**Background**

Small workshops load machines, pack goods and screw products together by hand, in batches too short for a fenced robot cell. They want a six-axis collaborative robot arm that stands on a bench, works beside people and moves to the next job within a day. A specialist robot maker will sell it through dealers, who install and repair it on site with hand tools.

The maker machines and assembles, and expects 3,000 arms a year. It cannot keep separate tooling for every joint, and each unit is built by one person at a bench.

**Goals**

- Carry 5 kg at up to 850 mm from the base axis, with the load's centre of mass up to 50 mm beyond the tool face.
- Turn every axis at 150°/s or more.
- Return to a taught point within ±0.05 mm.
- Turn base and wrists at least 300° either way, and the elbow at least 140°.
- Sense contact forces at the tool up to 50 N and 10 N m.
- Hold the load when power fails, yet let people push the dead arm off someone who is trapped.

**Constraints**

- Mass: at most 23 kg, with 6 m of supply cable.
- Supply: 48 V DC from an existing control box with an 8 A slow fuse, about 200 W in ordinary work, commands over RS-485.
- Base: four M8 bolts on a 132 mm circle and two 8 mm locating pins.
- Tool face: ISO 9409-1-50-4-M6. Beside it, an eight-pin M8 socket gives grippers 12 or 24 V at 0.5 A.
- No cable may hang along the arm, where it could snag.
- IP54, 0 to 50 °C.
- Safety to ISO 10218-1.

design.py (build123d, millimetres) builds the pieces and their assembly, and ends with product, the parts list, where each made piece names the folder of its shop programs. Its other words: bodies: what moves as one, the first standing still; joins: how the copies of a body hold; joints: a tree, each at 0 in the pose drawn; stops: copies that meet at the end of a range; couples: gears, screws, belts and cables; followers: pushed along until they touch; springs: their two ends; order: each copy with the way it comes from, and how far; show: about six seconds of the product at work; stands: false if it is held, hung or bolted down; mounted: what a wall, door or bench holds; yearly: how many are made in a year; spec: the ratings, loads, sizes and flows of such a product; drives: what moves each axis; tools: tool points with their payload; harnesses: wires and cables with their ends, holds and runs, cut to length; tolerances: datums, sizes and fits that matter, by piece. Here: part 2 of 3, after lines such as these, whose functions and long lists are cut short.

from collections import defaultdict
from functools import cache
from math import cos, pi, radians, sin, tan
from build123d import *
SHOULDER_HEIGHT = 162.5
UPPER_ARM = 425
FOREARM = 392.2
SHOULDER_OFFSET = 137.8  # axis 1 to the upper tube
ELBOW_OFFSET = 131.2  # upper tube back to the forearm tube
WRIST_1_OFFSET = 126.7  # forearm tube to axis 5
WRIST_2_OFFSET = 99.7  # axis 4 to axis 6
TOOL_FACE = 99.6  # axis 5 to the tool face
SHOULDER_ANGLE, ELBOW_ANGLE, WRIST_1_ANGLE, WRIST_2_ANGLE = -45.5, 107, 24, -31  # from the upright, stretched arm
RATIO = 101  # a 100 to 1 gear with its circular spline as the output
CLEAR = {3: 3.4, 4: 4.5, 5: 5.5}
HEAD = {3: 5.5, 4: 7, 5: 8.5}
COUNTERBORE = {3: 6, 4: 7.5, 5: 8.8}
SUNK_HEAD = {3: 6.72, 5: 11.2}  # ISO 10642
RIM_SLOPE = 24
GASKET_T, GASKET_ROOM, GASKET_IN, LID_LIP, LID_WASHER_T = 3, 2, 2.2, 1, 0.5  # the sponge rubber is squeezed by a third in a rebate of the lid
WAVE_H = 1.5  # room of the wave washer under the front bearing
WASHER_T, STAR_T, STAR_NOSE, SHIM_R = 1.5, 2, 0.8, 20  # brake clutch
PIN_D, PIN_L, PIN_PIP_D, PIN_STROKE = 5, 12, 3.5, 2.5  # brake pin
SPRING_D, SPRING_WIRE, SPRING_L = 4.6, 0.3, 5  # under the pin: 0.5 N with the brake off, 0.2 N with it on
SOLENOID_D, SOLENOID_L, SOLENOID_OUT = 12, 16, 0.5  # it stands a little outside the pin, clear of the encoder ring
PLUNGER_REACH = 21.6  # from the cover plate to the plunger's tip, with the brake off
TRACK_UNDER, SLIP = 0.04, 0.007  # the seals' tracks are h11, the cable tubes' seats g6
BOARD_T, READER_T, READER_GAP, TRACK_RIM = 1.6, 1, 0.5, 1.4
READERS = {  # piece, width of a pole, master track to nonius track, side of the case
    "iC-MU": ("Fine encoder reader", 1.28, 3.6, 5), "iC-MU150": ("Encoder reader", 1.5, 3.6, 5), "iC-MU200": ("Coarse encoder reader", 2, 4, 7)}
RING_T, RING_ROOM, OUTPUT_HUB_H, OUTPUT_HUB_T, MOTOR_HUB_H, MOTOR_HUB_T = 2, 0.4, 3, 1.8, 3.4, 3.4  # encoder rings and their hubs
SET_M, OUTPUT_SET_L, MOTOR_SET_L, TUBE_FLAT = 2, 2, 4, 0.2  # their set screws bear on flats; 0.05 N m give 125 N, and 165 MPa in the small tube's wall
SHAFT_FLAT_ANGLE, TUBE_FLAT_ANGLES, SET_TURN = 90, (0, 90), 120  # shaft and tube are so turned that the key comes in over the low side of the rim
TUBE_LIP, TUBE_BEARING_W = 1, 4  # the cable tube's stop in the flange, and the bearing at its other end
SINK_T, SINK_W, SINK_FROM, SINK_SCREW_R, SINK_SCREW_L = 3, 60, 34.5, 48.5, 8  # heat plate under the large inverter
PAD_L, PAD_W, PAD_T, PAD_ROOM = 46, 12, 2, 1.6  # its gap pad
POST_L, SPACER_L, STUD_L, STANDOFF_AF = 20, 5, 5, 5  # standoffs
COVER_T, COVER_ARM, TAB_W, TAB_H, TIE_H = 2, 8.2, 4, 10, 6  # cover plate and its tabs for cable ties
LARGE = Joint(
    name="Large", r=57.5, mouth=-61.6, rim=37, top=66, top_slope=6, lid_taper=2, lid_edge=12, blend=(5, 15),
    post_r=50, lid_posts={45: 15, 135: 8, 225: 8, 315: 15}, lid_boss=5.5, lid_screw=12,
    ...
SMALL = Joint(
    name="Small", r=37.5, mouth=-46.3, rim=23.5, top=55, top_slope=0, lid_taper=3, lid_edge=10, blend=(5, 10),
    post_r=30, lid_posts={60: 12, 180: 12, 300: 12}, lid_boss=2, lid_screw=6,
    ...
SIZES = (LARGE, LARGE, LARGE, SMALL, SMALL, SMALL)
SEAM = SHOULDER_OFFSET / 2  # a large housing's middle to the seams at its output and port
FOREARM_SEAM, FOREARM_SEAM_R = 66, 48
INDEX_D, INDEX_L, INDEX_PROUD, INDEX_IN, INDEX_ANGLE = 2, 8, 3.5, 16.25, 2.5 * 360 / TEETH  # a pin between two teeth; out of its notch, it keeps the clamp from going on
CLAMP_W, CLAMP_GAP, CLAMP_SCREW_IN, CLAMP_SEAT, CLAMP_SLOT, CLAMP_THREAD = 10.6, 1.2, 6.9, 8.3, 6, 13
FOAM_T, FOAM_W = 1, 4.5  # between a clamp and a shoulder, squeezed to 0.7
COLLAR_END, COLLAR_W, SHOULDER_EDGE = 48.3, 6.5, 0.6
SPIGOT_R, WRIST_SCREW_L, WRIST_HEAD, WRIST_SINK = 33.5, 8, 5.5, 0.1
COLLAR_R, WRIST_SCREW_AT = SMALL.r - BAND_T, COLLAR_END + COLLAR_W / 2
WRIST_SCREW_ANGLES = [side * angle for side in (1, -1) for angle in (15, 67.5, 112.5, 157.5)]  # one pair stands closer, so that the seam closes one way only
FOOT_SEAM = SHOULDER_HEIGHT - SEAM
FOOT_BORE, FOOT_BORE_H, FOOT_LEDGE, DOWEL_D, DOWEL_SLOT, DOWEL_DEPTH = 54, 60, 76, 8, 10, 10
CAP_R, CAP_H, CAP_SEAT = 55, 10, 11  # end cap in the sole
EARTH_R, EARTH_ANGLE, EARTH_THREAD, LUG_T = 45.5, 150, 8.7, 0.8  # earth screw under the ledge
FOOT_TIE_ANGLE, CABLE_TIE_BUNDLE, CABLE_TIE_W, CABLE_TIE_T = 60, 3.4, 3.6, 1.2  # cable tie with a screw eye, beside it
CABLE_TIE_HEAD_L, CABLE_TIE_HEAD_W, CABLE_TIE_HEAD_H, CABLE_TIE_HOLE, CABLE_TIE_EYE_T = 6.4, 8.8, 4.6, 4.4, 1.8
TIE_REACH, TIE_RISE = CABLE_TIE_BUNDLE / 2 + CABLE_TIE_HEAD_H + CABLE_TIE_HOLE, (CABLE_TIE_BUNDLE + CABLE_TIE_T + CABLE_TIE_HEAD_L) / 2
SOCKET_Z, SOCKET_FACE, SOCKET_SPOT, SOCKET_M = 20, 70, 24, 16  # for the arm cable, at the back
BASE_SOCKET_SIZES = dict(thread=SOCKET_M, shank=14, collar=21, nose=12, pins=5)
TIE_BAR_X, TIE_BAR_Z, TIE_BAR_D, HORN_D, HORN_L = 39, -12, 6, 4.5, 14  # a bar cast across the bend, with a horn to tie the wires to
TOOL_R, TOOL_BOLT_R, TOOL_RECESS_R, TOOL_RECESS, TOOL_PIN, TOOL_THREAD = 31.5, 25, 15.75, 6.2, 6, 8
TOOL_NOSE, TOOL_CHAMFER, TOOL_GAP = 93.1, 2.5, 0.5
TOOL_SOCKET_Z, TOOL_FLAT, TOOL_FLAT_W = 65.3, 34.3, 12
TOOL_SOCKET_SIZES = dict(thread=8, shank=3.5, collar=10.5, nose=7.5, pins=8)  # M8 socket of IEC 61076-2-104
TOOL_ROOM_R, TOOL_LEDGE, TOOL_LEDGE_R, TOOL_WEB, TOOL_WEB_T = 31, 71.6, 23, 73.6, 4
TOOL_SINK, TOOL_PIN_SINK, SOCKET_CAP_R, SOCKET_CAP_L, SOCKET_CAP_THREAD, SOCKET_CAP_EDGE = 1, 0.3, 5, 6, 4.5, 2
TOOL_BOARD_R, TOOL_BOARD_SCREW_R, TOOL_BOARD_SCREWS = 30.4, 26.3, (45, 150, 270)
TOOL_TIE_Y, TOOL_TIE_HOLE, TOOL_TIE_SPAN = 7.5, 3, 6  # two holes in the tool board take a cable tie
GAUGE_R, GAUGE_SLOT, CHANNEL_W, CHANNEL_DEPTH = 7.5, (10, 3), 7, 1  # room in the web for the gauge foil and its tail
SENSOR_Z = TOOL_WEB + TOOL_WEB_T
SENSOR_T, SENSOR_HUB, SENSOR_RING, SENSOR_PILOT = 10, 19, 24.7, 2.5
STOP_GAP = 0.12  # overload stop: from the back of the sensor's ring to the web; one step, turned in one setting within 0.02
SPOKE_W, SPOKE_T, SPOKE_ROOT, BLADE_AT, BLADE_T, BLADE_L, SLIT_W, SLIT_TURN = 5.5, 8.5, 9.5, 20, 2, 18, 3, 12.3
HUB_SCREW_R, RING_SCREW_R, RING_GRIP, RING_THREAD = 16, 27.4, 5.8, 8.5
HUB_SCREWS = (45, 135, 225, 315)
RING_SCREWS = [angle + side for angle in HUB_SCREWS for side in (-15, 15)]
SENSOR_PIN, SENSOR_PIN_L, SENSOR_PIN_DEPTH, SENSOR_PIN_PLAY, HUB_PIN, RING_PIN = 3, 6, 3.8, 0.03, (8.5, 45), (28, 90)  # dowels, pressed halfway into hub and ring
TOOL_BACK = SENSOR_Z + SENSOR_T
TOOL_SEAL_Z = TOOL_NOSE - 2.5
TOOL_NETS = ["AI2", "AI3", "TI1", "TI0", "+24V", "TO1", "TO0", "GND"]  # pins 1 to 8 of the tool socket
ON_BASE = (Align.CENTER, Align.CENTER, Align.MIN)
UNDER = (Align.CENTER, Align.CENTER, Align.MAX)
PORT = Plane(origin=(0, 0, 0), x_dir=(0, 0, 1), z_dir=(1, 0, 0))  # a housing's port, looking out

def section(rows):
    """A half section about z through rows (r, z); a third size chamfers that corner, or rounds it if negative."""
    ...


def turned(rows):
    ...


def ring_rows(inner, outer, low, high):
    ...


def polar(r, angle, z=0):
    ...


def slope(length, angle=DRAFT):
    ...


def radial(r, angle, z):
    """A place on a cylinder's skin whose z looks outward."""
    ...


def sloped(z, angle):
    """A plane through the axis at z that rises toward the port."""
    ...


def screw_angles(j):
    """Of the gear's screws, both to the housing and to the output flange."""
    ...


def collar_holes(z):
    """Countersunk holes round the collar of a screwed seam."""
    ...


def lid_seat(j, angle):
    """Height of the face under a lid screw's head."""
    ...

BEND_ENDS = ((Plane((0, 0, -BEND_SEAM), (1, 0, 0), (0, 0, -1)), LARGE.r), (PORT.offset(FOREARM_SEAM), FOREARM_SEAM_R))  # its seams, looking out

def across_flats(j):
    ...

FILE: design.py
def heat_plate_outline():
    with BuildSketch() as plate:
        Circle(LARGE.board_r - 0.4)
        with Locations((0, -SINK_FROM)):
            Rectangle(SINK_W, LARGE.r, align=(Align.CENTER, Align.MAX), mode=Mode.INTERSECT)
        fillet(plate.vertices(), 2)
    return plate.sketch


def make_heat_plate():
    """It leads the inverter's heat from the gap pad into two ribs of the housing."""
    with BuildPart() as plate:
        extrude(heat_plate_outline(), SINK_T)
        with Locations(*[polar(SINK_SCREW_R, a, SINK_T) for a in LARGE.sink_ribs]):
            CounterSinkHole(CLEAR[3] / 2, SUNK_HEAD[3] / 2, counter_sink_angle=90)
    return plate.part


def drive_board_outline(j):
    with BuildSketch() as board:
        Circle(j.board_r)
        with Locations((j.barrel_r - 2, 0)):  # the wires come up from the port here
            RectangleRounded(j.r, 2 * j.window_r + 2, 2, align=(Align.MIN, Align.CENTER), mode=Mode.SUBTRACT)
        with Locations(polar(j.solenoid_r + 10, j.pin_angle)):
            SlotCenterToCenter(20, SOLENOID_D + 1.5, rotation=j.pin_angle, mode=Mode.SUBTRACT)
        Circle(j.board_hole, mode=Mode.SUBTRACT)
    return board.sketch


def make_drive_board(j):
    with BuildPart() as board:
        extrude(drive_board_outline(j), BOARD_T)
        with Locations(*[polar(j.post_r, a) for a in j.post_angles]):
            Hole(1.6)
    return board.part


# ================================================================ tool unit
def tool_housing_rows():
    shoulder, seat, bore = COLLAR_END + COLLAR_W, -SMALL.flange_z, TOOL_R + TOOL_GAP
    return [(SPIGOT_R, COLLAR_END, 0.4), (COLLAR_R, COLLAR_END), (COLLAR_R, shoulder), (SMALL.r - 0.3, shoulder, 0.4), (SMALL.r - 0.3, TOOL_NOSE, TOOL_CHAMFER), (bore, TOOL_NOSE, 0.5),
            (bore, SENSOR_Z), (SENSOR_PILOT, SENSOR_Z, CHANNEL_DEPTH + 0.3), (SENSOR_PILOT, TOOL_WEB), (TOOL_LEDGE_R, TOOL_WEB), (TOOL_LEDGE_R, TOOL_LEDGE), (TOOL_ROOM_R, TOOL_LEDGE),
            (TOOL_ROOM_R, seat, 0.4), (SPIGOT_R, seat)]


def make_tool_housing():
    with BuildPart() as housing:
        revolve(section(tool_housing_rows()), Axis.Z)
        add(collar_holes(WRIST_SCREW_AT), mode=Mode.SUBTRACT)
        with Locations(radial(TOOL_FLAT, 0, TOOL_SOCKET_Z)):  # flat and M8 x 0.5 thread of the tool socket
            Box(TOOL_FLAT_W, 2 * SMALL.r, 10, align=ON_BASE, mode=Mode.SUBTRACT)
            Cylinder(4, 6, align=UNDER, mode=Mode.SUBTRACT)
        with Locations(Pos(0, 0, TOOL_WEB) * Rot(180, 0, 0)):
            with Locations(*[polar(HUB_SCREW_R, a) for a in HUB_SCREWS]):
                CounterSinkHole(CLEAR[5] / 2, SUNK_HEAD[5] / 2, TOOL_WEB_T, 90)
        with Locations(*[polar(TOOL_BOARD_SCREW_R, a, TOOL_LEDGE) for a in TOOL_BOARD_SCREWS]):
            Cylinder(1.5, SENSOR_Z - TOOL_LEDGE, align=ON_BASE, mode=Mode.SUBTRACT)
        with BuildSketch(Plane.XY.offset(SENSOR_Z)):
            with PolarLocations(0, 2, angular_range=180):
                SlotCenterToCenter(2 * BLADE_AT, CHANNEL_W)
        extrude(amount=-CHANNEL_DEPTH, mode=Mode.SUBTRACT)
        with BuildSketch(Plane((-GAUGE_R, 0, TOOL_WEB))):
            SlotOverall(*GAUGE_SLOT, rotation=90)
        extrude(amount=TOOL_WEB_T, mode=Mode.SUBTRACT)
        with Locations(polar(*HUB_PIN, TOOL_WEB)):
            Cylinder((SENSOR_PIN + SENSOR_PIN_PLAY) / 2, TOOL_WEB_T, align=ON_BASE, mode=Mode.SUBTRACT)
    return housing.part


def sensor_rows():
    pilot, tip, back, front = SENSOR_PILOT - 0.01, TOOL_WEB + 0.5, SENSOR_Z + STOP_GAP, SENSOR_Z + SPOKE_T
    return [(0, tip), (pilot, tip, 0.3), (pilot, SENSOR_Z), (SENSOR_HUB, SENSOR_Z), (SENSOR_HUB, back), (TOOL_R - 0.1, back, 0.3), (TOOL_R - 0.1, TOOL_BACK, 0.3),
            (SENSOR_RING, TOOL_BACK), (SENSOR_RING, front), (0, front)]


def sensor_slits():
    """The middle lines of one quarter's slits: from spoke to spoke round the hub, and behind a blade."""
    side, before, behind, end = (SPOKE_W + SLIT_W) / 2, BLADE_AT - SLIT_W / 2, BLADE_AT + BLADE_T + SLIT_W / 2, (BLADE_L - SLIT_W) / 2
    half = [(SPOKE_ROOT + SLIT_W / 2, side), (before, side), (before, SLIT_TURN)]
    return half + [(y, x) for x, y in half[::-1]], [(behind, -end), (behind, end)]


def make_force_sensor_body():
    """A hub with four spokes, which carry the strain gauges; each ends on a thin blade in the ring, so that side forces bend the spokes too.
    The wrist's 28 N m give 145 MPa. At 36 N m the ring lands on the web, so that 54 N m give 220 MPa, and 150 N m 480 of the alloy's 503."""
    with BuildSketch() as quarter:
        for points in sensor_slits():
            with BuildLine():
                Polyline(*points)
                offset(amount=SLIT_W / 2)
            make_face()
    with BuildPart() as sensor:
        revolve(section(sensor_rows()), Axis.Z)
        with BuildSketch():
            with PolarLocations(0, 4):
                add(quarter.sketch)
        extrude(amount=TOOL_FACE, mode=Mode.SUBTRACT)
        with Locations(*[polar(HUB_SCREW_R, a, SENSOR_Z) for a in HUB_SCREWS]):
            Cylinder(2.5, SENSOR_T, align=ON_BASE, mode=Mode.SUBTRACT)
        with Locations(*[polar(RING_SCREW_R, a, TOOL_BACK - RING_GRIP) for a in RING_SCREWS]):
            Cylinder(COUNTERBORE[3] / 2, SENSOR_T, align=UNDER, mode=Mode.SUBTRACT)
            Cylinder(CLEAR[3] / 2, SENSOR_T, align=ON_BASE, mode=Mode.SUBTRACT)
        with Locations(polar(*HUB_PIN, SENSOR_Z), polar(*RING_PIN, TOOL_BACK)):
            Cylinder(SENSOR_PIN / 2, 2 * SENSOR_PIN_DEPTH, mode=Mode.SUBTRACT)
    return sensor.part


def tool_flange_rows():
    r, groove, floor = TOOL_R - 0.01, TOOL_R + TOOL_GAP - 1.6, TOOL_FACE - TOOL_RECESS
    return [(0, TOOL_BACK - 0.8), (SENSOR_RING - 0.02, TOOL_BACK - 0.8, 0.3), (SENSOR_RING - 0.02, TOOL_BACK), (r, TOOL_BACK, 0.3), (r, TOOL_SEAL_Z - 1.3), (groove, TOOL_SEAL_Z - 1.3),
            (groove, TOOL_SEAL_Z + 1.3), (r, TOOL_SEAL_Z + 1.3), (r, TOOL_FACE, 1), (TOOL_RECESS_R, TOOL_FACE, 0.5), (TOOL_RECESS_R, floor), (0, floor)]


def make_tool_flange():
    with BuildPart() as flange:
        revolve(section(tool_flange_rows()), Axis.Z)
        with Locations((0, 0, TOOL_FACE)):
            with PolarLocations(TOOL_BOLT_R, 4, 45):
                CounterSinkHole(3, 3 + TOOL_SINK, TOOL_THREAD + 1.6, 90)
            with Locations((TOOL_BOLT_R, 0)):
                CounterSinkHole(TOOL_PIN / 2, TOOL_PIN / 2 + TOOL_PIN_SINK, TOOL_RECESS + 1, 90)
        with Locations(*[polar(RING_SCREW_R, a, TOOL_BACK) for a in RING_SCREWS]):
            Cylinder(1.5, RING_THREAD, align=ON_BASE, mode=Mode.SUBTRACT)
        with Locations(polar(*RING_PIN, TOOL_BACK)):
            Cylinder((SENSOR_PIN + SENSOR_PIN_PLAY) / 2, SENSOR_PIN_DEPTH, align=ON_BASE, mode=Mode.SUBTRACT)
    return flange.part


def tool_board_outline():
    with BuildSketch() as board:
        Circle(TOOL_BOARD_R)
        with Locations((-GAUGE_R, 0)):
            SlotOverall(*GAUGE_SLOT, rotation=90, mode=Mode.SUBTRACT)
        with Locations((0, -TOOL_TIE_Y)), GridLocations(TOOL_TIE_SPAN, 0, 2, 1):
            Circle(TOOL_TIE_HOLE / 2, mode=Mode.SUBTRACT)
    return board.sketch


def make_tool_board():
    """Its parts face the wrist."""
    with BuildPart() as board:
        extrude(tool_board_outline(), BOARD_T)
        with Locations(*[polar(TOOL_BOARD_SCREW_R, -a) for a in TOOL_BOARD_SCREWS]):
            Hole(1.6)
    return board.part


# ================================================================ bought pieces
def make_stator_stack(j):
    with BuildPart() as stack:
        with BuildSketch(Plane.XY.offset(j.stack_z)):
            Circle(j.stator_r)
            Circle(j.gap_r, mode=Mode.SUBTRACT)
            with PolarLocations(j.gap_r, 18, 10):  # mouths of the slots
                Rectangle(3, 1.5, mode=Mode.SUBTRACT)
        extrude(amount=j.stack)
    return stack.part


def make_stator_winding(j):
    """The end turns on one face of the stack."""
    return turned([(j.gap_r + 1.3, 0), (j.stator_r - j.stack_rim, 0), (j.stator_r - j.stack_rim, j.winding, 0.6), (j.gap_r + 1.3, j.winding, 1.2)])


def make_rotor(j):
    with BuildPart() as rotor:
        with BuildSketch(Plane.XY.offset(j.stack_z - 2)):
            Circle(j.gap_r - 0.6)
            Circle(j.rotor_r, mode=Mode.SUBTRACT)
            with PolarLocations(j.gap_r - 0.6, 20):  # between the magnets
                Rectangle(4, 0.6, mode=Mode.SUBTRACT)
        extrude(amount=j.stack + 4)
    return rotor.part


def gear_o_ring_r(j):
    return j.plate_r - 1.25


def make_flexspline(j):
    """Hat-shaped: the brim is screwed to the housing, and the O-ring in its groove seals on the bearing plate."""
    bore, tip, toothed, low = j.pitch_r - 0.7, j.gear_face + 1.5, j.gear_face + j.spline_w, j.seat - j.brim
    groove = gear_o_ring_r(j) - 0.65
    return turned([(bore, tip), (j.pitch_r - 0.05, tip), (j.pitch_r - 0.05, toothed), (bore + 0.4, toothed + 1), (bore + 0.4, low), (j.gear_r, low), (j.gear_r, j.seat, 0.4),
                   (groove + 1.4, j.seat), (groove + 1.4, j.seat - 0.8), (groove, j.seat - 0.8), (groove, j.seat), (groove - 1, j.seat), (groove - 2, low + 0.4), (bore, low + 0.4)])


def bolted(ring, r, angles, d, depth=None):
    with BuildPart() as part:
        add(ring)
        with Locations(*[polar(r, a, ring.bounding_box().min.Z) for a in angles]):
            Cylinder(d / 2, depth or ring.bounding_box().size.Z, align=ON_BASE, mode=Mode.SUBTRACT)
    return part.part


def race_rows(j, r):
    middle, v = j.seat - j.brim - j.ring_w / 2, j.m - 0.5
    return [(r, middle - v), (r + v, middle), (r, middle + v)]


def make_gear_flexspline(j):
    return bolted(make_flexspline(j), j.fix_r, screw_angles(j), CLEAR[j.m])


def make_cross_roller_outer_ring(j):
    top, r = j.seat - j.brim, j.race_r + 0.05
    return bolted(turned([(r, top - j.ring_w), (j.gear_r, top - j.ring_w), (j.gear_r, top), (r, top), *race_rows(j, r)[::-1]]), j.fix_r, screw_angles(j), CLEAR[j.m])


def make_cross_roller_inner_ring(j):
    low, top = j.gear_face + j.spline_w, j.seat - j.brim - 1
    return bolted(turned([(j.pitch_r + 0.6, low), (j.race_r, low), *race_rows(j, j.race_r), (j.race_r, top), (j.pitch_r + 0.6, top)]), j.out_r, screw_angles(j), j.m, 2 * j.m)


def make_circular_spline(j):
    face, top = j.gear_face, j.gear_face + j.spline_w
    rows = [(j.pilot_r, face), (j.spline_r, face), (j.spline_r, top), (j.pitch_r + 0.05, top), (j.pitch_r + 0.05, face + 1.3), (j.pilot_r, face + 1.3)]
    return bolted(turned(rows), j.out_r, screw_angles(j), CLEAR[j.m])


def make_wave_generator(j):
    """The cam in its thin ball bearing."""
    low, top, hub, rim = j.gear_face + 1.6, j.gear_face + j.spline_w, j.gear_face + j.hub_l + 0.7, j.pitch_r - 0.75
    recess = j.nose_r + j.seal_t + 2.3
    return turned([(j.cam_r, hub), (recess, hub), (recess, low), (rim - j.m, low), (rim - j.m, low + 1), (rim - 1, low + 1), (rim - 1, low), (rim, low), (rim, top, 0.3),
                   (j.nose_r + 3, top), (j.nose_r + 3, j.cam_top), (j.cam_r, j.cam_top)])


def bearing_split(bore, outer):
    return bore + (outer - bore) * 0.32


def make_bearing_inner_ring(bore, outer, width):
    return turned([(bore, 0, 0.3), (bearing_split(bore, outer), 0), (bearing_split(bore, outer), width), (bore, width, 0.3)])


def make_bearing_outer_ring(bore, outer, width):
    inner = bearing_split(bore, outer) + 0.2
    return turned([(inner, 0), (outer, 0, 0.3), (outer, width, 0.3), (inner, width)])


def rotor_bearing(j):
    return j.journal_r, j.bearing_r, j.bearing_w


def tube_bearing(j):
    return j.tube_r, j.tube_bearing_r, TUBE_BEARING_W


def make_shaft_seal(j, size):
    """The open side, which faces the grease, lies on z = 0."""
    r, outer = size - TRACK_UNDER, size + j.seal_t  # as fitted: the free lip is under the shaft's size and the rubber case over the bore's
    return turned([(r, 0.6), (r + 0.9, 0.6), (r + 1.2, j.seal_w - 1), (outer - 1, j.seal_w - 1), (outer - 1, 0), (outer, 0), (outer, j.seal_w), (r + 0.4, j.seal_w), (r, 1.4)])


def make_wave_washer(inner, outer, thick=0.3, waves=3, height=WAVE_H):
    middle = (height - thick) / 2
    rims = [Edge.make_spline([polar(r, a, middle + (middle + 0.15) * cos(radians(waves * a))) for a in range(0, 360, 5)], periodic=True) for r in (inner, outer)]
    with BuildPart() as washer:
        extrude(Face.make_surface_from_curves(*rims), amount=thick, dir=(0, 0, 1))
    return washer.part


def make_brake_wave_spring(j):
    """Its turns lie nested in one another."""
    return make_wave_washer(j.brake_r + 0.2, j.washer_r - 0.2, j.wave_turns * j.wave_strip, j.waves, j.wave_h)


def make_brake_shim(j):
    """Chosen on the bench from 0.1 to 0.9, so that the clutch slips at its torque; a step of 0.1 is 5 percent."""
    return turned(ring_rows(j.brake_r + 0.05, SHIM_R, 0, j.shim))


def make_circlip(j):
    with BuildPart() as clip:
        with BuildSketch():
            with Locations((-0.4, 0)):
                Circle(j.washer_r - 1.3)
            with Locations((j.clip_r + 2, 2.6), (j.clip_r + 2, -2.6)):
                Circle(2)
                Circle(0.85, mode=Mode.SUBTRACT)
            Circle(j.clip_r, mode=Mode.SUBTRACT)
            Rectangle(j.r, 1.6, align=(Align.MIN, Align.CENTER), mode=Mode.SUBTRACT)
        extrude(amount=j.clip_t)
    return clip.part


def make_solenoid_body():
    """Hangs from z = 0 on an M3 screw; the plunger's travel ends inside it."""
    r, roof = SOLENOID_D / 2, -6.5
    return turned([(1.3, -SOLENOID_L), (r, -SOLENOID_L, 0.4), (r, 0), (1.5, 0), (1.5, -5.5), (0, -5.5), (0, roof), (2.55, roof), (2.55, 1 - SOLENOID_L), (1.3, 1 - SOLENOID_L)])


def make_solenoid_plunger():
    tip, top, collar = -PLUNGER_REACH, -6.5 - PIN_STROKE, 1.3 - SOLENOID_L
    return turned([(0, tip), (1.25, tip), (1.25, collar), (2.5, collar), (2.5, top), (0, top)])


def tracks(chip, pairs, rim=0):
    """Radii of the nonius track and of the master track, on which so many pole pairs of the reader's width go round; with rim, of the face that holds them."""
    _, pole, apart, _ = READERS[chip]
    master = round(pairs * pole / pi, 2)
    return master - apart - rim, master + rim


def make_motor_encoder_ring(j):
    """Its hub slides on the brake seat, and a set screw on one flat holds it at its height."""
    (inner, outer), hub, middle = tracks(*j.motor_code, TRACK_RIM), j.brake_r + MOTOR_HUB_T, j.motor_set_z
    low, web = middle - MOTOR_HUB_H / 2, middle + MOTOR_HUB_H / 2
    with BuildPart() as ring:
        revolve(section([(j.brake_r, low, 0.3), (hub, low), (hub, middle), (outer, middle), (outer, j.ring_top), (inner, j.ring_top), (inner, web), (j.brake_r, web)]), Axis.Z)
        with Locations(radial(j.shaft_bore, SHAFT_FLAT_ANGLE, middle)):
            Cylinder(SET_M / 2, outer, align=ON_BASE, mode=Mode.SUBTRACT)
        with Locations(radial(hub + 0.1, SHAFT_FLAT_ANGLE, middle)):  # the screw's way under the web
            Cylinder(SET_M / 2 + 0.1, outer, align=ON_BASE, mode=Mode.SUBTRACT)
    return ring.part


def make_output_encoder_ring(j):
    """Its hub slides on the cable tube, and two set screws hold it at its height."""
    bore, hub, top, outer = j.tube_r + 0.003, j.tube_r + OUTPUT_HUB_T, j.ring_top + OUTPUT_HUB_H, tracks(*j.output_code, TRACK_RIM)[1]
    with BuildPart() as ring:
        revolve(section([(bore, j.ring_z), (outer, j.ring_z), (outer, j.ring_top), (hub, j.ring_top), (hub, top), (bore, top)]), Axis.Z)
        with Locations(*[radial(j.tube_bore, a, j.output_set_z) for a in TUBE_FLAT_ANGLES]):
            Cylinder(SET_M / 2, outer, align=ON_BASE, mode=Mode.SUBTRACT)
    return ring.part


def make_encoder_reader(chip):
    side = READERS[chip][-1]
    with BuildPart() as reader:
        Box(side, side, READER_T, align=UNDER)
    return reader.part


def make_gap_pad():
    with BuildPart() as pad:
        Box(PAD_L, PAD_W, PAD_T)
    return pad.part


def make_dowel(d, length):
    return turned([(0, 0), (d / 2, 0, 0.1 * d), (d / 2, length, 0.1 * d), (0, length)])


def make_cable_tie_tie():
    r = CABLE_TIE_BUNDLE / 2
    with BuildPart() as tie:
        with Locations((-r - CABLE_TIE_T / 2, 0, -r - CABLE_TIE_HEAD_H / 2)):
            Box(CABLE_TIE_HEAD_L, CABLE_TIE_HEAD_W, CABLE_TIE_HEAD_H)
            fillet(tie.edges().filter_by(Axis.Z), CABLE_TIE_HEAD_L / 5)
            fillet(tie.faces().sort_by(Axis.Z)[0].edges(), CABLE_TIE_T / 3)
            Box(CABLE_TIE_T * 2, CABLE_TIE_W + 0.6, CABLE_TIE_HEAD_H, mode=Mode.SUBTRACT)  # the slot for the tail
            Box(CABLE_TIE_T, CABLE_TIE_W, CABLE_TIE_HEAD_H)  # the tail, cut flush
        with BuildSketch(Plane.XZ):  # the strap leaves the head sideways and comes back down into it
            Circle(r + CABLE_TIE_T)
            with Locations((-(r + CABLE_TIE_T) / 2, -(r + CABLE_TIE_T) / 2)):
                Rectangle(r + CABLE_TIE_T, r + CABLE_TIE_T)
            Circle(r, mode=Mode.SUBTRACT)
            with Locations((-r / 2, -r / 2)):
                Rectangle(r, r, mode=Mode.SUBTRACT)
        extrude(amount=CABLE_TIE_W / 2, both=True)
        if CABLE_TIE_HOLE:  # the screw eye below the head, its back flush with the head's side, so that the tail runs along the wall
            with BuildSketch(Plane((-r - CABLE_TIE_T / 2 - CABLE_TIE_HEAD_L / 2, 0, -r - CABLE_TIE_HEAD_H - CABLE_TIE_HOLE), (0, 1, 0), (1, 0, 0))):
                Circle(CABLE_TIE_HOLE)
                with Locations((0, CABLE_TIE_HOLE / 2 + 0.5)):
                    Rectangle(1.4 * CABLE_TIE_HOLE, CABLE_TIE_HOLE + 1)
                Circle(CABLE_TIE_HOLE / 2, mode=Mode.SUBTRACT)
            extrude(amount=CABLE_TIE_EYE_T)
    return tie.part


def standoff_depth(length):
    return min(length - 1.5, 7)


def make_standoff(length):
    with BuildPart() as standoff:
        with BuildSketch():
            RegularPolygon(STANDOFF_AF / 2, 6, major_radius=False, rotation=30)
        extrude(amount=length)
        Cylinder(1.5, STUD_L, align=UNDER)
        with Locations((0, 0, length)):
            Hole(1.5, standoff_depth(length))
    return standoff.part


def make_cap_screw(m, length):
    with BuildPart() as screw:
        revolve(section([(0, -length), (m / 2, -length, 0.12 * m), (m / 2, 0), (HEAD[m] / 2, 0), (HEAD[m] / 2, m, 0.1 * m), (0, m)]), Axis.Z)
        with BuildSketch(Plane.XY.offset(m)):
            RegularPolygon({3: 2.5, 4: 3, 5: 4}[m] / 2, 6, major_radius=False)
        extrude(amount=-0.55 * m, mode=Mode.SUBTRACT)
    return screw.part


def make_lid_screw(length):
    """M3 with the button head of ISO 7380."""
    with BuildPart() as screw:
        with BuildSketch(Plane.XZ):
            with BuildLine():
                rest = Polyline((1.2, 1.65), (0, 1.65), (0, -length), (1.15, -length), (1.5, 0.35 - length), (1.5, 0), (2.85, 0), (2.85, 0.25))
                RadiusArc(rest @ 0, rest @ 1, 3.2)
            make_face()
        revolve(axis=Axis.Z)
        with BuildSketch(Plane.XY.offset(1.65)):
            RegularPolygon(1, 6, major_radius=False)
        extrude(amount=-1.1, mode=Mode.SUBTRACT)
    return screw.part


def make_countersunk_screw(m, length, head):
    with BuildPart() as screw:
        revolve(section([(0, -length), (m / 2, -length, 0.1 * m), (m / 2, (m - head) / 2), (head / 2, 0), (0, 0)]), Axis.Z)
        with BuildSketch():
            RegularPolygon((m + 1) / 4, 6, major_radius=False)
        extrude(amount=-0.45 * m, mode=Mode.SUBTRACT)
    return screw.part


def make_set_screw(length):
    with BuildPart() as screw:
        revolve(section([(0, -length), (SET_M / 2, -length, 0.12 * SET_M), (SET_M / 2, 0), (0, 0)]), Axis.Z)
        with BuildSketch():
            RegularPolygon(0.45, 6, major_radius=False)
        extrude(amount=-0.4 * length, mode=Mode.SUBTRACT)
    return screw.part


def make_lid_washer():
    return turned(ring_rows(1.6, 3, 0, LID_WASHER_T))


def make_end_cap():
    # As fitted: its rubber coat is 0.4 over the bore
    return turned([(0, 0), (CAP_R, 0, 0.5), (CAP_R, CAP_H, 0.8), (CAP_R - 2, CAP_H), (CAP_R - 2, 1.5, -1), (0, 1.5)])


def make_o_ring(r, cord):
    with BuildPart() as ring:
        Torus(r, cord / 2)
    return ring.part


def make_strain_gauge_foil():
    with BuildPart() as foil:
        with BuildSketch():
            Circle(SENSOR_PILOT + 1.5)
            with PolarLocations(0, 2, angular_range=180):
                Rectangle(2 * SENSOR_HUB - 1, SPOKE_W - 0.4)
            Circle(SENSOR_PILOT + 0.4, mode=Mode.SUBTRACT)
        extrude(amount=-0.2)
    return foil.part


def make_socket(thread, shank, collar, nose, pins):
    """A round panel socket: its thread below z = 0, its collar and threaded nose above."""
    with BuildPart() as socket:
        revolve(section([(0, -shank), (thread / 2, -shank), (thread / 2, 0), (collar / 2, 0), (collar / 2, nose / 3, 0.4), (thread / 2, nose / 3), (thread / 2, nose, 0.3),
                         (thread / 2 - 0.7, nose), (thread / 2 - 0.7, nose - 1), (0, nose - 1)]), Axis.Z)
        with Locations((0, 0, nose - 1)):
            with PolarLocations(thread / 4, pins):
                Hole(thread / 20, 3)
    return socket.part


def make_socket_cap():
    """Its floor lies on the socket's nose, at z = 0."""
    top = SOCKET_CAP_L - SOCKET_CAP_THREAD
    return turned([(0, 0), (4, 0), (4, -SOCKET_CAP_THREAD), (SOCKET_CAP_R, -SOCKET_CAP_THREAD, 0.3), (SOCKET_CAP_R, top, -SOCKET_CAP_EDGE), (0, top)])


# ================================================================ where everything stands
def frame(origin, x, z):
    return Plane(origin, x, z).location


def leaning(angle):
    return Vector(0, -sin(radians(angle)), cos(radians(angle)))


ACROSS, UP = Vector(1, 0, 0), Vector(0, 0, 1)
UPPER_WAY, FOREARM_WAY = leaning(SHOULDER_ANGLE), leaning(SHOULDER_ANGLE + ELBOW_ANGLE)
WRIST_WAY = leaning(SHOULDER_ANGLE + ELBOW_ANGLE + WRIST_1_ANGLE)
TOOL_WAY = ACROSS.cross(WRIST_WAY) * cos(radians(WRIST_2_ANGLE)) + ACROSS * sin(radians(WRIST_2_ANGLE))
BASE_AT = UP * SHOULDER_HEIGHT
SHOULDER_AT = BASE_AT - ACROSS * SHOULDER_OFFSET
ELBOW_AT = SHOULDER_AT + UPPER_WAY * UPPER_ARM
BEND_AT = ELBOW_AT + ACROSS * ELBOW_OFFSET
WRIST_1_AT = BEND_AT + FOREARM_WAY * FOREARM
WRIST_2_AT = WRIST_1_AT - ACROSS * WRIST_1_OFFSET
WRIST_3_AT = WRIST_2_AT + WRIST_WAY * WRIST_2_OFFSET

AXES = ("base", "shoulder", "elbow", "wrist 1", "wrist 2", "wrist 3")
LINKS = ("foot", "shoulder link", "upper arm", "forearm", "wrist 1 link", "wrist 2 link", "tool end")
MODULES = (  # middle, way of the port, way of the lid, x of the output flange
    (BASE_AT, -ACROSS, UP, ACROSS),
    (SHOULDER_AT, UPPER_WAY, -ACROSS, UP),
    (ELBOW_AT, -UPPER_WAY, -ACROSS, FOREARM_WAY),
    (WRIST_1_AT, -FOREARM_WAY, ACROSS, -WRIST_WAY),
    (WRIST_2_AT, ACROSS, -WRIST_WAY, -TOOL_WAY),
    (WRIST_3_AT, -WRIST_WAY, -TOOL_WAY, WRIST_WAY),
)
HOUSINGS = [frame(at, port, lid) for at, port, lid, _ in MODULES]
OUTPUTS = [frame(at, x, lid) for at, _, lid, x in MODULES]
BEND = frame(BEND_AT, FOREARM_WAY, ACROSS)
OVER = Rot(180, 0, 0)
TOOL = OUTPUTS[5] * OVER
GROUND = Location()

places, bodies = defaultdict(list), {link: [] for link in LINKS}
joins, joints, couples, followers, drives, stops, springs, order = [], [], [], [], [], [], [], []


def fit(piece, place, body):
    """Stands a copy of the piece at a place, on a body, and gives the copy's name."""
    places[piece].append(place)
    bodies.setdefault(body, []).append(f"{piece}-{len(places[piece])}")
    return bodies[body][-1]


def copies(piece, shape):
    return [place * shape for place in places[piece]]


def point(place, *xyz):
    return [round(v, 4) for v in (place * Pos(*xyz)).position]


def way(place, x=0, y=0, z=0):
    return [round(v, 7) for v in (place * Pos(x, y, z)).position - place.position]


def put(names, place=None, z=1, travel=40):
    """A step of the order: the copies come along the place's z."""
    step = {"put": [names] if isinstance(names, str) else names}
    return step | {"from": way(place, z=z), "travel": travel} if place else step


def stretched(name):
    return {"put": [name], "in_place": "opened"}


def group(name, steps, place, z, travel):
    return [{"group": name, "steps": steps}, put("@" + name, place, z, travel)]


def housing_link(k):
    """Base and shoulder stand on their outputs, so that their housings move."""
    return LINKS[k + 1] if k < 2 else LINKS[k]

def joint_module(k):
    """Places all of joint k but its lid, and gives the steps that build it on the bench."""
    j, axis, h, o = SIZES[k], AXES[k], HOUSINGS[k], OUTPUTS[k]
    fixed, driven, fast, catch = housing_link(k), LINKS[k] if k < 2 else LINKS[k + 1], axis + " rotor", axis + " brake pin"
    slip, plunger, keyed = axis + " brake slip", axis + " solenoid", h * Rot(0, 0, SET_TURN)
    pin_at, solenoid_at = h * Pos(polar(j.pin_r, j.pin_angle)), h * Pos(polar(j.solenoid_r, j.pin_angle, j.cover_z))

    def part(name, z=0, body=fixed):
        return fit(f"{j.name} {name}", {fixed: h, driven: o, fast: keyed}[body] * Pos(0, 0, z), body)

    def standoffs(z, length=None):
        return [fit(f"Standoff M3x{length or j.lid_posts[a]}", h * Rot(0, 0, a) * Pos(j.post_r, 0, z), fixed) for a in j.post_angles]

    def bearing(z):
        return [part("rotor bearing inner ring", z, fast), part("rotor bearing outer ring", z)]

    housing = fit("Wrist 2 housing", h, fixed) if axis == "wrist 2" else part("housing")
    stator = [part("stator"), part("stator winding", j.stack_top), fit(f"{j.name} stator winding", h * Pos(0, 0, j.stack_z) * OVER, fixed)]
    shaft, rotor, cam = (part(name, 0, fast) for name in ("motor shaft", "rotor", "wave generator"))
    front, rear = bearing(j.front_bearing), bearing(j.rear_bearing)
    plate, motor_seal, preload = part("bearing plate"), part("motor seal", j.seal_z), part("bearing wave washer", j.preload_z)
    gear = [part("flexspline"), part("cross roller outer ring"), part("cross roller inner ring", 0, driven), part("circular spline", 0, driven)]
    o_ring = part("gear O-ring", j.seat - 0.4)
    gear_screws = [fit(f"Screw M{j.m}x{j.fix_l}, thread lock", h * Pos(polar(j.fix_r, a, j.seat - j.brim - j.ring_w)) * OVER, fixed) for a in screw_angles(j)]
    flange = part("output flange", 0, driven)
    tube, output_ring = (fit(f"{j.name} {name}", keyed, driven) for name in ("cable tube", "output encoder ring"))
    flange_seal = fit(f"{j.name} flange seal", o * Pos(0, 0, j.nose_z + j.seal_w) * OVER, driven)
    flange_screws = [fit(f"Screw M{j.m}x{j.out_l}, thread lock", o * Pos(polar(j.out_r, a, j.gear_face - j.out_grip)) * OVER, driven) for a in screw_angles(j)]
    wear_ring = part("wear ring")
    clutch = [part("friction washer", j.brake_z, fast), fit(f"{j.name} brake star", h * Pos(0, 0, j.star_z) * Rot(0, 0, j.pin_angle + 180 / j.star_arms), slip),
              part("friction washer", j.star_z + STAR_T, fast), *([part("brake shim", j.shim_z, fast)] if j.shim else []),
              part("brake wave spring", j.clip_z - j.wave_h, fast), part("circlip", j.clip_z, fast)]
    spring, pin = fit("Brake pin spring", pin_at * Pos(0, 0, j.spring_z), fixed), fit("Large brake pin" if j is LARGE else "Brake pin", pin_at * Pos(0, 0, j.pin_z), catch)
    solenoid = [fit("Brake solenoid", solenoid_at, fixed), fit("Brake solenoid plunger", solenoid_at, plunger)]
    solenoid_screw = fit("Screw M3x6, thread lock", solenoid_at * Pos(0, 0, COVER_T), fixed)
    motor_ring, board, cover = part("motor encoder ring", 0, fast), part("drive board", j.board_z), part("cover plate", j.cover_z)
    cup, steady = part("bearing cup"), [part("tube bearing inner ring", j.tube_bearing, driven), part("tube bearing outer ring", j.tube_bearing)]
    set_seats = [(MOTOR_SET_L, keyed * radial(across_flats(j) / 2, SHAFT_FLAT_ANGLE, j.motor_set_z), fast)]
    set_seats += [(OUTPUT_SET_L, keyed * radial(j.tube_r - TUBE_FLAT, a, j.output_set_z), driven) for a in TUBE_FLAT_ANGLES]
    set_rings = [put(fit(f"Set screw M{SET_M}x{length}, thread lock", seat * Pos(0, 0, length), body), seat, 1, 25) for length, seat, body in set_seats]
    readers = [fit(READERS[chip][0], h * Pos(polar(r, angle, j.board_z)), fixed) for chip, r, angle in reader_places(j)]
    posts, spacers, lid_posts = standoffs(j.post_z, POST_L), standoffs(j.board_z + BOARD_T, SPACER_L), standoffs(j.cover_z + COVER_T)

    # The glue is a retaining compound; the rotor bearings' outer rings slide into their seats, and the front one is bonded where the wave washer leaves it.
    # From the lid down to the brake, all comes off with screws and the circlip: the tube's bearing is a slip fit, and goes with the cover plate.
    # A film of flange sealant lies on both faces of the circular spline
    joins.extend([a, b, "glue"] for a, b in ((stator[0], housing), (rotor, shaft), (front[1], plate), (rear[1], housing), (cup, cover), (steady[1], cup)))
    joins.extend([a, b, "press"] for a, b in ((front[0], shaft), (rear[0], shaft), (tube, flange), (cam, shaft), (plate, housing), (motor_seal, plate), (flange_seal, flange)))
    joins.extend([reader, board, "solder"] for reader in readers)
    joins.append([clutch[-1], shaft, "snap"])  # the circlip is spread with pliers and let into its groove
    line = {"at": point(h, 0, 0, 0), "axis": list((UP, ACROSS, ACROSS, ACROSS, WRIST_WAY, TOOL_WAY)[k])}
    # The elbow itself turns as far, but the wrist meets the base beyond about 160 degrees from the stretched arm.
    joints.append({"name": axis, "type": "hinge", "on": LINKS[k], "moves": LINKS[k + 1], **line, "range": [-360, 360]})
    joints.append({"name": fast, "type": "hinge", "on": fixed, "moves": fast, **line})
    joints.append({"name": slip, "type": "hinge", "on": fast, "moves": slip, **line, "holds_by": [clutch[2], clutch[1]]})
    stroke = {"type": "slide", "on": fixed, "at": point(pin_at, 0, 0, j.pin_z), "axis": way(h, z=1), "range": [0, PIN_STROKE]}
    # The plunger is held by the coil's pull, and only while current flows; without it the spring lifts pin and plunger
    joints.extend([{"name": plunger, "moves": plunger, **stroke, "holds_by": solenoid}, {"name": catch, "moves": catch, **stroke}])
    followers.append({"joint": catch, "between": [pin, solenoid[1]], "toward": 1})
    stops.append({"joint": plunger, "at": PIN_STROKE, "between": solenoid[::-1]})
    springs.append({"copy": spring, "from": [fixed, point(pin_at, 0, 0, j.spring_z)], "to": [catch, point(pin_at, 0, 0, j.spring_z + SPRING_L)]})
    couples.append({"follows": fast, "drive": axis, "ratio": -RATIO if k < 2 else RATIO, "between": [cam, gear[0] if k < 2 else gear[3]], "unit": True})
    drives.append({"joint": axis, "by": [stator[0], rotor], **RATINGS[j.name], "speed": 180, "brake": True})

    return [
        put(housing), put(stator, h, -1, 100),
        *group(axis + " shaft", [put(shaft), put(rotor, h, 1, 70), put(rear, h, 1, 40), put(front, h, -1, 60)], h, -1, 120),
        *group(axis + " bearing plate", [put(plate), put(motor_seal, h), put(preload, h)], h, -1, 70),
        *group(axis + " gear", [put(gear), put(o_ring, h)], h, -1, 70), put(gear_screws, h, -1, 60), put(cam, h, -1),
        *group(axis + " flange", [put(flange), put(flange_seal, h), put(tube, h), *([index_pin(flange, j.r, o * Pos(0, 0, -SEAM), driven)] if j is LARGE else [])], h, -1, 130),
        put(flange_screws, h, -1), put(wear_ring, h, -1),
        *[put(name, h, 1, 80) for name in (spring, pin, *clutch, motor_ring, output_ring, posts)],
        # Both rings are lifted against a gauge that lies on the standoffs, and locked there; only chip and board are then left in the readers' gap.
        *set_rings, *(heat_path(j, h, fixed) if j.sink_ribs else []),
        *group(axis + " board", [put(board), put(readers, h, -1)], h, 1, 60), put(spacers, h),
        # The cover plate floats on its studs, and finds its place on the tube before they are tightened.
        *group(axis + " cover plate", [put(cover), put(cup, h, -1), put(steady, h, -1), put(solenoid, h, -1), put(solenoid_screw, h)], h, 1, 60), put(lid_posts, h),
    ]


def reader_places(j):
    """Chip, radius and angle under the drive board: one reader midway between the tracks of the output's ring, one between those of the motor's."""
    return [(code[0], sum(tracks(*code)) / 2, angle) for code, angle in ((j.output_code, 90), (j.motor_code, 180))]


def heat_path(j, h, body):
    plate = fit("Heat plate", h * Pos(0, 0, j.sink_z), body)
    screws = [fit("Heat plate screw M3x8, thread lock", h * Pos(polar(SINK_SCREW_R, a, j.sink_z + SINK_T)), body) for a in j.sink_ribs]
    pad = fit("Thermal pad", h * Pos(0, -SINK_FROM - PAD_W / 2, j.board_z - PAD_ROOM / 2), body)
    joins.append([pad, plate, "glue"])  # the pad is self-adhesive
    return [put(name, h) for name in (plate, screws, pad)]


def index_pin(toothed, r, seam, body):
    pin = fit("Index pin", seam * Pos(polar(r - INDEX_IN, INDEX_ANGLE, -INDEX_PROUD)), body)
    joins.append([pin, toothed, "press"])
    return put(pin, seam, -1, 15)


def clamp_seam(size, r, seam, body, turning=False):
    """Two clamp halves with foam on both faces, their screws, and the flat ring; the seam's z looks from the pockets to the teeth."""
    halves = [seam * Rot(0, 0, a) for a in (0, 180)]
    for half in halves:
        clamp, seal = fit(f"{size} clamp half", half, body), fit(f"{size} clamp seal", half * Pos(0, 0, -CLAMP_W / 2 - FOAM_T), body)
        upper = fit(f"{size} clamp {'cushion' if turning else 'seal'}", half * Pos(0, 0, CLAMP_W / 2), body)
        joins.extend([foam, clamp, "glue"] for foam in (seal, upper))  # the foam is self-adhesive
        order.extend(group(clamp + " with seals", [put(clamp), put(seal, half, -1), put(upper, half)], half * Rot(-90, 0, 0), 1, 70))
    for half in halves:
        place = half * Pos(r - CLAMP_SCREW_IN, CLAMP_SEAT, 0) * Rot(-90, 0, 0)
        order.append(put(fit("Clamp screw M5x20, thread lock", place, body), place))
    order.append(stretched(fit(f"{size} flat ring", seam, body)))


def cushion_spigot(output, body):
    order.append(put(fit("Collar cushion", output * Pos(0, 0, -COLLAR_END - 0.4), body), output, -1))


def screwed_seam(output, body):
    """Radial screws through a collar into the spigot under it, and the flat ring over them."""
    for angle in WRIST_SCREW_ANGLES:
        place = output * radial(COLLAR_R - WRIST_SINK, angle, -WRIST_SCREW_AT)
        order.append(put(fit("Wrist screw M3x8, thread lock", place, body), place, 1, 15))
    order.append(stretched(fit("Small flat ring", output * Pos(0, 0, -WRIST_SCREW_AT), body)))


def mount_joint(k):
    """A finished module goes onto the arm: the first two with their outputs, the others with their ports."""
    order.extend(group(AXES[k] + " joint", joint_module(k), HOUSINGS[k] if k < 2 else HOUSINGS[k] * PORT.location, 1 if k < 2 else -1, 40))


def mount_tube(name, r, seams, body, spigot=None):
    tube = fit(name, seams[0], body)
    steps = [put(tube)]
    for seam in seams:
        flare = fit(name + " flare", seam, body)
        joins.append([flare, tube, "press"])
        steps += [put(flare, seam, -1, 50), index_pin(flare, r, seam, body)]
    if spigot:
        end = fit(spigot, seams[0], body)
        joins.append([end, tube, "press"])
        steps.append(put(end, seams[0], 1, 50))
    order.extend(group(name.lower(), steps, seams[0], 1, 40))


def tool_unit():
    body = LINKS[6]
    housing, sensor, flange = (fit(name, TOOL, body) for name in ("Tool housing", "Force sensor body", "Tool flange"))
    foil, o_ring = fit("Strain gauge foil", TOOL * Pos(0, 0, SENSOR_Z), body), fit("Tool flange O-ring", TOOL * Pos(0, 0, TOOL_SEAL_Z), body)
    ring_screws = [fit("Screw M3x12, thread lock", TOOL * Pos(polar(RING_SCREW_R, a, TOOL_BACK - RING_GRIP)) * OVER, body) for a in RING_SCREWS]
    hub_screws = [fit("Sensor screw M5x10, thread lock", TOOL * Pos(polar(HUB_SCREW_R, a, TOOL_WEB)) * OVER, body) for a in HUB_SCREWS]
    dowels = [fit("Sensor dowel", TOOL * Pos(polar(*pin, z - SENSOR_PIN_L / 2)), body) for pin, z in ((HUB_PIN, SENSOR_Z), (RING_PIN, TOOL_BACK))]
    board_screws = [fit("Screw M3x6, thread lock", TOOL * Pos(polar(TOOL_BOARD_SCREW_R, a, TOOL_LEDGE - BOARD_T)) * OVER, body) for a in TOOL_BOARD_SCREWS]
    joins.extend([[foil, sensor, "glue"], *([dowel, sensor, "press"] for dowel in dowels)])
    steps = [put(housing), *group("force sensor", [put(sensor), put(dowels[0], TOOL, -1), put(dowels[1], TOOL), put(foil, TOOL, -1), put(flange, TOOL), put(ring_screws, TOOL, -1), stretched(o_ring)], TOOL, 1, 40),
             put(hub_screws, TOOL, -1), put(fit("Tool board", TOOL * Pos(0, 0, TOOL_LEDGE) * OVER, body), TOOL, -1), put(board_screws, TOOL, -1),
             put(fit("Tool socket", TOOL_SOCKET, body), TOOL_SOCKET), put(fit("Tool socket cap", TOOL_SOCKET * Pos(0, 0, TOOL_SOCKET_SIZES["nose"]), body), TOOL_SOCKET)]
    order.extend(group("tool unit", steps, TOOL, 1, 40))


def close_lid(k):
    j, h, body = SIZES[k], HOUSINGS[k], housing_link(k)
    gasket = fit(f"{j.name} lid gasket", h * sloped(j.rim, RIM_SLOPE).location * Pos(slope(GASKET_ROOM / 2, RIM_SLOPE), 0, (GASKET_ROOM - GASKET_T) / 2), body)
    seats = [h * Pos(polar(j.post_r, a, lid_seat(j, a))) for a in j.post_angles]
    washers = [fit("Lid sealing washer", seat, body) for seat in seats]
    screws = [fit(f"Lid screw M3x{j.lid_screw}, nylon patch", seat * Pos(0, 0, LID_WASHER_T), body) for seat in seats]
    order.extend(put(name, h, 1, 70) for name in (gasket, fit(f"{j.name} lid", h, body), washers, screws))


RATINGS = {"Large": {"rated": 108, "peak": 150}, "Small": {"rated": 11, "peak": 28}}  # N m: the gears' largest average torque, and the joints' limit
BASE_SOCKET = radial(SOCKET_FACE, 90, SOCKET_Z)
EARTH, FOOT_TIE = (Rot(0, 0, angle) * Pos(EARTH_R, 0, FOOT_LEDGE) * OVER for angle in (EARTH_ANGLE, FOOT_TIE_ANGLE))
TOOL_SOCKET = TOOL * radial(TOOL_FLAT, 0, TOOL_SOCKET_Z)
PORT_SEAMS = [h * PORT.offset(SEAM).location for h in HOUSINGS[:3]]
BEND_SEAMS = [BEND * end.location for end, _ in BEND_ENDS]
FOREARM_END = frame(WRIST_1_AT - FOREARM_WAY * WRIST_2_OFFSET, ACROSS, -FOREARM_WAY)

order += [put(fit("Foot", GROUND, LINKS[0])), put(fit("Base socket", BASE_SOCKET, LINKS[0]), BASE_SOCKET),
          put(fit("Earth screw M4x8", EARTH * Pos(0, 0, LUG_T), LINKS[0]), EARTH, 1, 100), put(fit("Foot cable tie", FOOT_TIE * Pos(-TIE_REACH, 0, TIE_RISE) * Rot(0, -90, 0), LINKS[0]), FOOT_TIE, 1, 100),
          put(fit("Screw M4x8, thread lock", FOOT_TIE * Pos(0, 0, CABLE_TIE_EYE_T), LINKS[0]), FOOT_TIE, 1, 100)]
mount_joint(0)
clamp_seam("Large", LARGE.r, Pos(0, 0, FOOT_SEAM), LINKS[0], turning=True)
mount_joint(1)
clamp_seam("Large", LARGE.r, PORT_SEAMS[0], LINKS[1], turning=True)
mount_tube("Upper tube", LARGE.r, PORT_SEAMS[1:], LINKS[2])
clamp_seam("Large", LARGE.r, PORT_SEAMS[1], LINKS[2])
mount_joint(2)
clamp_seam("Large", LARGE.r, PORT_SEAMS[2], LINKS[2])
order.append(put(fit("Elbow bend", BEND, LINKS[3]), BEND))
clamp_seam("Large", LARGE.r, BEND_SEAMS[0], LINKS[3], turning=True)
mount_tube("Forearm tube", FOREARM_SEAM_R, BEND_SEAMS[1:], LINKS[3], "Forearm spigot")
clamp_seam("Forearm", FOREARM_SEAM_R, BEND_SEAMS[1], LINKS[3])
for number, spigot in zip((3, 4, 5), (FOREARM_END, OUTPUTS[3], OUTPUTS[4])):
    cushion_spigot(spigot, LINKS[number])
    mount_joint(number)
    screwed_seam(spigot, LINKS[number])
cushion_spigot(OUTPUTS[5], LINKS[6])
tool_unit()
screwed_seam(OUTPUTS[5], LINKS[6])
for number in range(len(AXES)):
    close_lid(number)
order.append(put(fit("End cap", Pos(0, 0, CAP_SEAT - CAP_H), LINKS[0]), GROUND, -1))  # last: the foot's wires are threaded and tied through the open sole
joins.append(["End cap-1", "Foot-1", "press"])


# ================================================================ wiring
# 48 V, 4.2 A (12 A peak): from the control box to the base socket, and on from board to board beside the RS-485 pair.
#   The control box fuses it at 8 A slow, for three AWG24 wires a pole, each in a Nano-Fit contact of its own. The elbow's board feeds the thinner wires and XH plugs of forearm, wrists and tool
#   from J7, behind 3 A slow (AWG26 bears 3.3 A); each board has a fuse of its own as well. The socket's fifth lead earths the foot.
#   The stop button and its contactors are in the control box: the drives slow the arm, then the 48 V is cut and all brakes fall in.
# Each drive board makes 12 V, 0.7 A, 5 V, 0.3 A (encoders) and 3.3 V, 0.1 A. Gate drivers and brake get their 12 V through a switch that a second processor holds on.
# Motors: three half bridges on the joint's board, motor leads to J5; large 9.4 A to hold the rated torque and 20 A peak (MR30: 15 and 30 A), small 1.6 A and 4.5 A (Nano-Fit: 6 A).
# Brakes: a low-side switch, brake leads to J6; the 6 V coil pulls in on 12 V, and is then held at half duty.
# Encoders: two readers soldered under the board, one for each processor. Force sensor: the foil's tail to J3 of the tool board. Tool socket: its leads to J2.
def board_side(k, side, **when):
    """Where a link's supply and its bus end in joint k: the plug, the tie on the cover plate, and the way out by cable tube or port."""
    j, h, name, copy, both_ends = SIZES[k], HOUSINGS[k], AXES[k].replace(" ", ""), k % 3 + 1, []
    if side == "tube":
        refs, x, lead = ("J7" if AXES[k] == "elbow" else "J1", "J2"), 0, [(0, j.tube_top - 5), (0, j.flange_z + 5)]
    else:
        refs, x, lead = ("J3", "J4"), j.wire_x, [(j.wire_x + 0.5, j.board_z - 5), (j.r, j.window_r)]
    for ref, y in zip(refs, SIDE_BY_SIDE):
        end = {"board": f"{j.name} drive board-{copy}", "ref": ref, "keyed": "both plugs of a kind lie on the same nets", **when}
        tie = {"tie": f"{j.name} cover plate-{copy}", "at": point(h, x, y, j.cover_z + TIE_H), "along": way(h, z=1), **when}
        pins = ((4, 5, 6), (1, 2, 3)) if j is LARGE and ref in ("J1", "J3") else ((1,), (2,))
        both_ends.append(wire_end(name, end, pins, tie, [TAILS[j.name][ref], point(h, x, y, j.cover_z + TAB_H + 2)], *(point(h, x, y, z) for x, z in lead)))
    return both_ends


def wire_end(name, end, pins, tie, tail, *lead):
    """A tie takes the wires' twist off the plug."""
    return dict(ends={name: end}, holds={name + " tie": tie}, pins=[[f"{name}.{pin}" for pin in pole] for pole in pins], tails=[[name, *tail, name + " tie"]], runs=[], lead=[name + " tie", *lead])


def socket_side():
    """In the foot, three supply leads share each of the socket's power pins. The screwed tie closes round them, and the bus is tied to its loop."""
    both_ends = []
    for y, pins, hold, reach in zip(SIDE_BY_SIDE, (((1, 1, 1), (2, 2, 2)), ((1,), (2,))), ("by", "tie"), (TIE_REACH, TIE_REACH + 4)):
        end = {"on": "Base socket-1", "by": "lead", "at": point(SOCKET_BACK, 0, 2 * y, 0), "out": way(SOCKET_BACK, z=1), "row": way(SOCKET_BACK, y=1), "pitch": 3}
        tie = {hold: "Foot cable tie-1", "at": point(FOOT_TIE, -reach, 0, TIE_RISE), "along": way(FOOT_TIE, y=1)}
        both_ends.append(wire_end("socket", end, pins, tie, [70, point(FOOT_TIE, -reach, -12, TIE_RISE + 6)], point(FOOT_TIE, -reach - 9, 12, TIE_RISE), [0, -y, FOOT_LEDGE + 8]))
    return both_ends


def through_bend(sides, length):
    """The wires go on round the elbow bend, and are tied to its horn."""
    onward = []
    for side, y in zip(sides, SIDE_BY_SIDE):
        tie = {"tie": "Elbow bend-1", "at": point(BEND, TIE_BAR_X + HORN_L / 2, y, TIE_BAR_Z + TIE_BAR_D / 2 + 1.5), "along": way(BEND, x=1), "after": "Elbow bend-1"}
        run = [side["lead"][0], length, *side["lead"][1:], point(BEND, 13, y, -22), "bend tie"]
        onward.append(side | dict(holds=side["holds"] | {"bend tie": tie}, runs=[run], lead=["bend tie"]))
    return onward


def link_wires(link, after, starts, ends, length, gauge, amps, supply="+48V"):
    """From one board to the next: the supply's wires loose in a braid, and beside them the bus, a pair that is twisted from plug to plug.
    A joint's twist gathers in the stretch along its axis: at most 3000 degrees a metre in AWG24, which bears 3438, and 3550 in AWG26, which bears 3952."""
    kinds = (("wires", {supply: "red", "GND": "black"}, gauge, amps, "braid"), ("bus", {"RS485_A": "white", "RS485_B": "black"}, 28, 0.05, "twisted"))
    for (kind, colours, size, load, cover), a, b in zip(kinds, starts, ends):
        tails, runs = a["tails"] + b["tails"], [*a["runs"], [a["lead"][0], length, *a["lead"][1:], *b["lead"][::-1]]]
        yield {"name": f"{link} {kind}", "after": after, "ends": a["ends"] | b["ends"], "holds": a["holds"] | b["holds"],
               "runs": [{"via": via, "cover": cover} if via in runs or kind == "bus" else via for via in tails + runs],
               "wires": [[net, start, end, f"AWG{size} PTFE flex {colour}", round(load / len(these), 2)]
                         for (net, colour), these, those in zip(colours.items(), a["pins"], b["pins"]) for start, end in zip(these, those)]}


def tool_wires(length, gauge, amps):
    """The tool board takes supply and bus in one plug. The four wires are twisted as a star quad, in which each pair's wires lie opposite each other."""
    supply, bus = board_side(5, "tube", after="@tool unit")
    ends = {"wrist3": supply["ends"]["wrist3"], "wrist3 bus": bus["ends"]["wrist3"], "tool": {"board": "Tool board-1", "ref": "J1"}}
    tie = {"tie": "Tool board-1", "at": point(TOOL, 0, TOOL_TIE_Y, TOOL_LEDGE - BOARD_T - 1.8), "along": way(TOOL, y=1)}
    twisted = ["wrist3 bus", *bus["tails"][0][1:]], ["wrist3 tie", length, *supply["lead"][1:], "tool tie"], ["tool tie", 8, "tool"]
    cores = (("+48V", "wrist3.1", "red", amps), ("GND", "wrist3.2", "black", amps), ("RS485_A", "wrist3 bus.1", "white", 0.05), ("RS485_B", "wrist3 bus.2", "black", 0.05))
    return {"name": "Tool wires", "after": "Tool socket-1", "ends": ends, "holds": supply["holds"] | {"tool tie": tie},
            "runs": [*supply["tails"], *({"via": via, "cover": "twisted"} for via in twisted)],
            "wires": [[net, start, f"tool.{pin}", f"AWG{gauge} PTFE flex {colour}", load] for pin, (net, start, colour, load) in enumerate(cores, 1)]}


def leads(name, after, unit, place, board, ref, run, nets, colours, gauge, amps, **plug):
    """The leads that a unit comes with; they leave it along the place's z, side by side along its y."""
    ends = {"unit": {"on": unit, "by": "lead", "at": point(place, 0, 0, 0), "out": way(place, z=1), "row": way(place, y=1)},
            "plug": {"board": board, "ref": ref, **plug}}
    return {"name": name, "after": after, "ends": ends, "runs": [["unit", *run, "plug"]],
            "wires": [[net, f"unit.{pin}", f"plug.{pin}", f"AWG{gauge} PTFE flex {colour}", amps] for pin, (net, colour) in enumerate(zip(nets, colours), 1)]}


def joint_leads(k):
    j, h, copy = SIZES[k], HOUSINGS[k], k % 3 + 1
    after, board, (gauge, amps) = f"@{AXES[k]} cover plate", f"{j.name} drive board-{copy}", MOTOR_WIRE[j.name]
    rise = [point(h, *polar(j.wire_x + 0.5, j.lead_angle + 8, j.lead_z)), *(point(h, j.wire_x + 0.5, 3 - j.window_r, z) for z in (j.lead_z + 10, j.cover_z + 4))]
    solenoid = h * Rot(0, 0, j.pin_angle) * Pos(j.solenoid_r, SOLENOID_D / 2 - 0.8, j.cover_z) * Rot(0, 0, 90)
    return [leads(AXES[k] + " motor leads", after, f"{j.name} stator winding-{2 * copy - 1}", h * radial(j.stator_r - j.stack_rim, j.lead_angle, j.lead_z), board, "J5",
                  [TAILS[j.name]["J5"], *rise], ("MOTOR_U", "MOTOR_V", "MOTOR_W"), ("blue", "yellow", "green"), gauge, amps),
            leads(AXES[k] + " brake leads", after, f"Brake solenoid-{k + 1}", solenoid, board, "J6", [TAILS[j.name]["J6"]], ("+12V_SAFE", "BRAKE"), ("red", "black"), 28, 0.25)]


MOTOR_WIRE = {"Large": (16, 9.4), "Small": (24, 1.6)}  # AWG, amps
TAILS = {"Large": dict(J1=55, J2=45, J3=33, J4=38, J5=83, J6=22, J7=60), "Small": dict(J1=42, J2=45, J3=29, J4=32, J5=70, J6=18)}  # free lengths to the plugs under the lids
EIGHT_COLOURS = ("white", "brown", "green", "yellow", "grey", "pink", "blue", "red")
SOCKET_BACK = BASE_SOCKET * Pos(0, 0, -BASE_SOCKET_SIZES["shank"]) * OVER
SIDE_BY_SIDE = (-1.2, 1.8)  # of supply and bus at a tie
GAUGE_TAIL = TOOL * Pos(-GAUGE_R, 0, SENSOR_Z - 0.2) * OVER
harnesses = [
    {"name": "Earth lead", "after": "Base socket-1",
     "ends": {"socket": {"on": "Base socket-1", "by": "lead", "at": point(SOCKET_BACK, -4, 0, 0), "out": way(SOCKET_BACK, z=1)},
              "foot": {"on": "Foot-1", "by": "ring M4", "at": point(EARTH, 0, 0, 0), "out": way(EARTH, x=-1), "row": way(EARTH, z=1)}},
     "runs": [["socket", 90, "foot"]], "wires": [["PE", "socket.1", "foot.1", "AWG18 PTFE flex green-yellow"]]},
    *link_wires("Foot", "@base joint", socket_side(), board_side(0, "tube"), 190, 24, 4.2),
    *link_wires("Shoulder", "@shoulder joint", board_side(0, "port"), board_side(1, "tube"), 184, 24, 4),
    *link_wires("Upper arm", "@elbow joint", board_side(1, "port"), board_side(2, "port"), 410, 24, 3),
    *link_wires("Forearm", "Elbow bend-1", through_bend(board_side(2, "tube"), 205), board_side(3, "port", after="@wrist 1 joint"), 355, 22, 1.8, "+48V_FOREARM>+48V"),
    *link_wires("Wrist 1", "@wrist 2 joint", board_side(3, "tube"), board_side(4, "port"), 172, 24, 1.2),
    *link_wires("Wrist 2", "@wrist 3 joint", board_side(4, "tube"), board_side(5, "port"), 145, 26, 0.8),
    tool_wires(114, 26, 0.4),
    *(harness for k in range(len(AXES)) for harness in joint_leads(k)),
    leads("Tool socket leads", "Tool socket-1", "Tool socket-1", TOOL_SOCKET * Pos(0, 0, -TOOL_SOCKET_SIZES["shank"]) * OVER, "Tool board-1", "J2", [28], TOOL_NETS, EIGHT_COLOURS, 28, 0.6,
          fitted_in_place=True),  # no eight-way housing passes the socket's M8 hole
    {"name": "Gauge leads", "after": "Tool socket-1",
     "ends": {"unit": {"on": "Strain gauge foil-1", "by": "lead", "at": point(GAUGE_TAIL, 0, 0, 0), "out": way(GAUGE_TAIL, z=1), "row": way(GAUGE_TAIL, y=1)}, "plug": {"board": "Tool board-1", "ref": "J3"}},
     "runs": [["unit", 17, point(GAUGE_TAIL, 0, 0, 7), "plug"]], "cables": [{"kind": "FFC 14-way 0.5 pitch", "from": "unit", "to": "plug", "amps": 0.02}]},
]
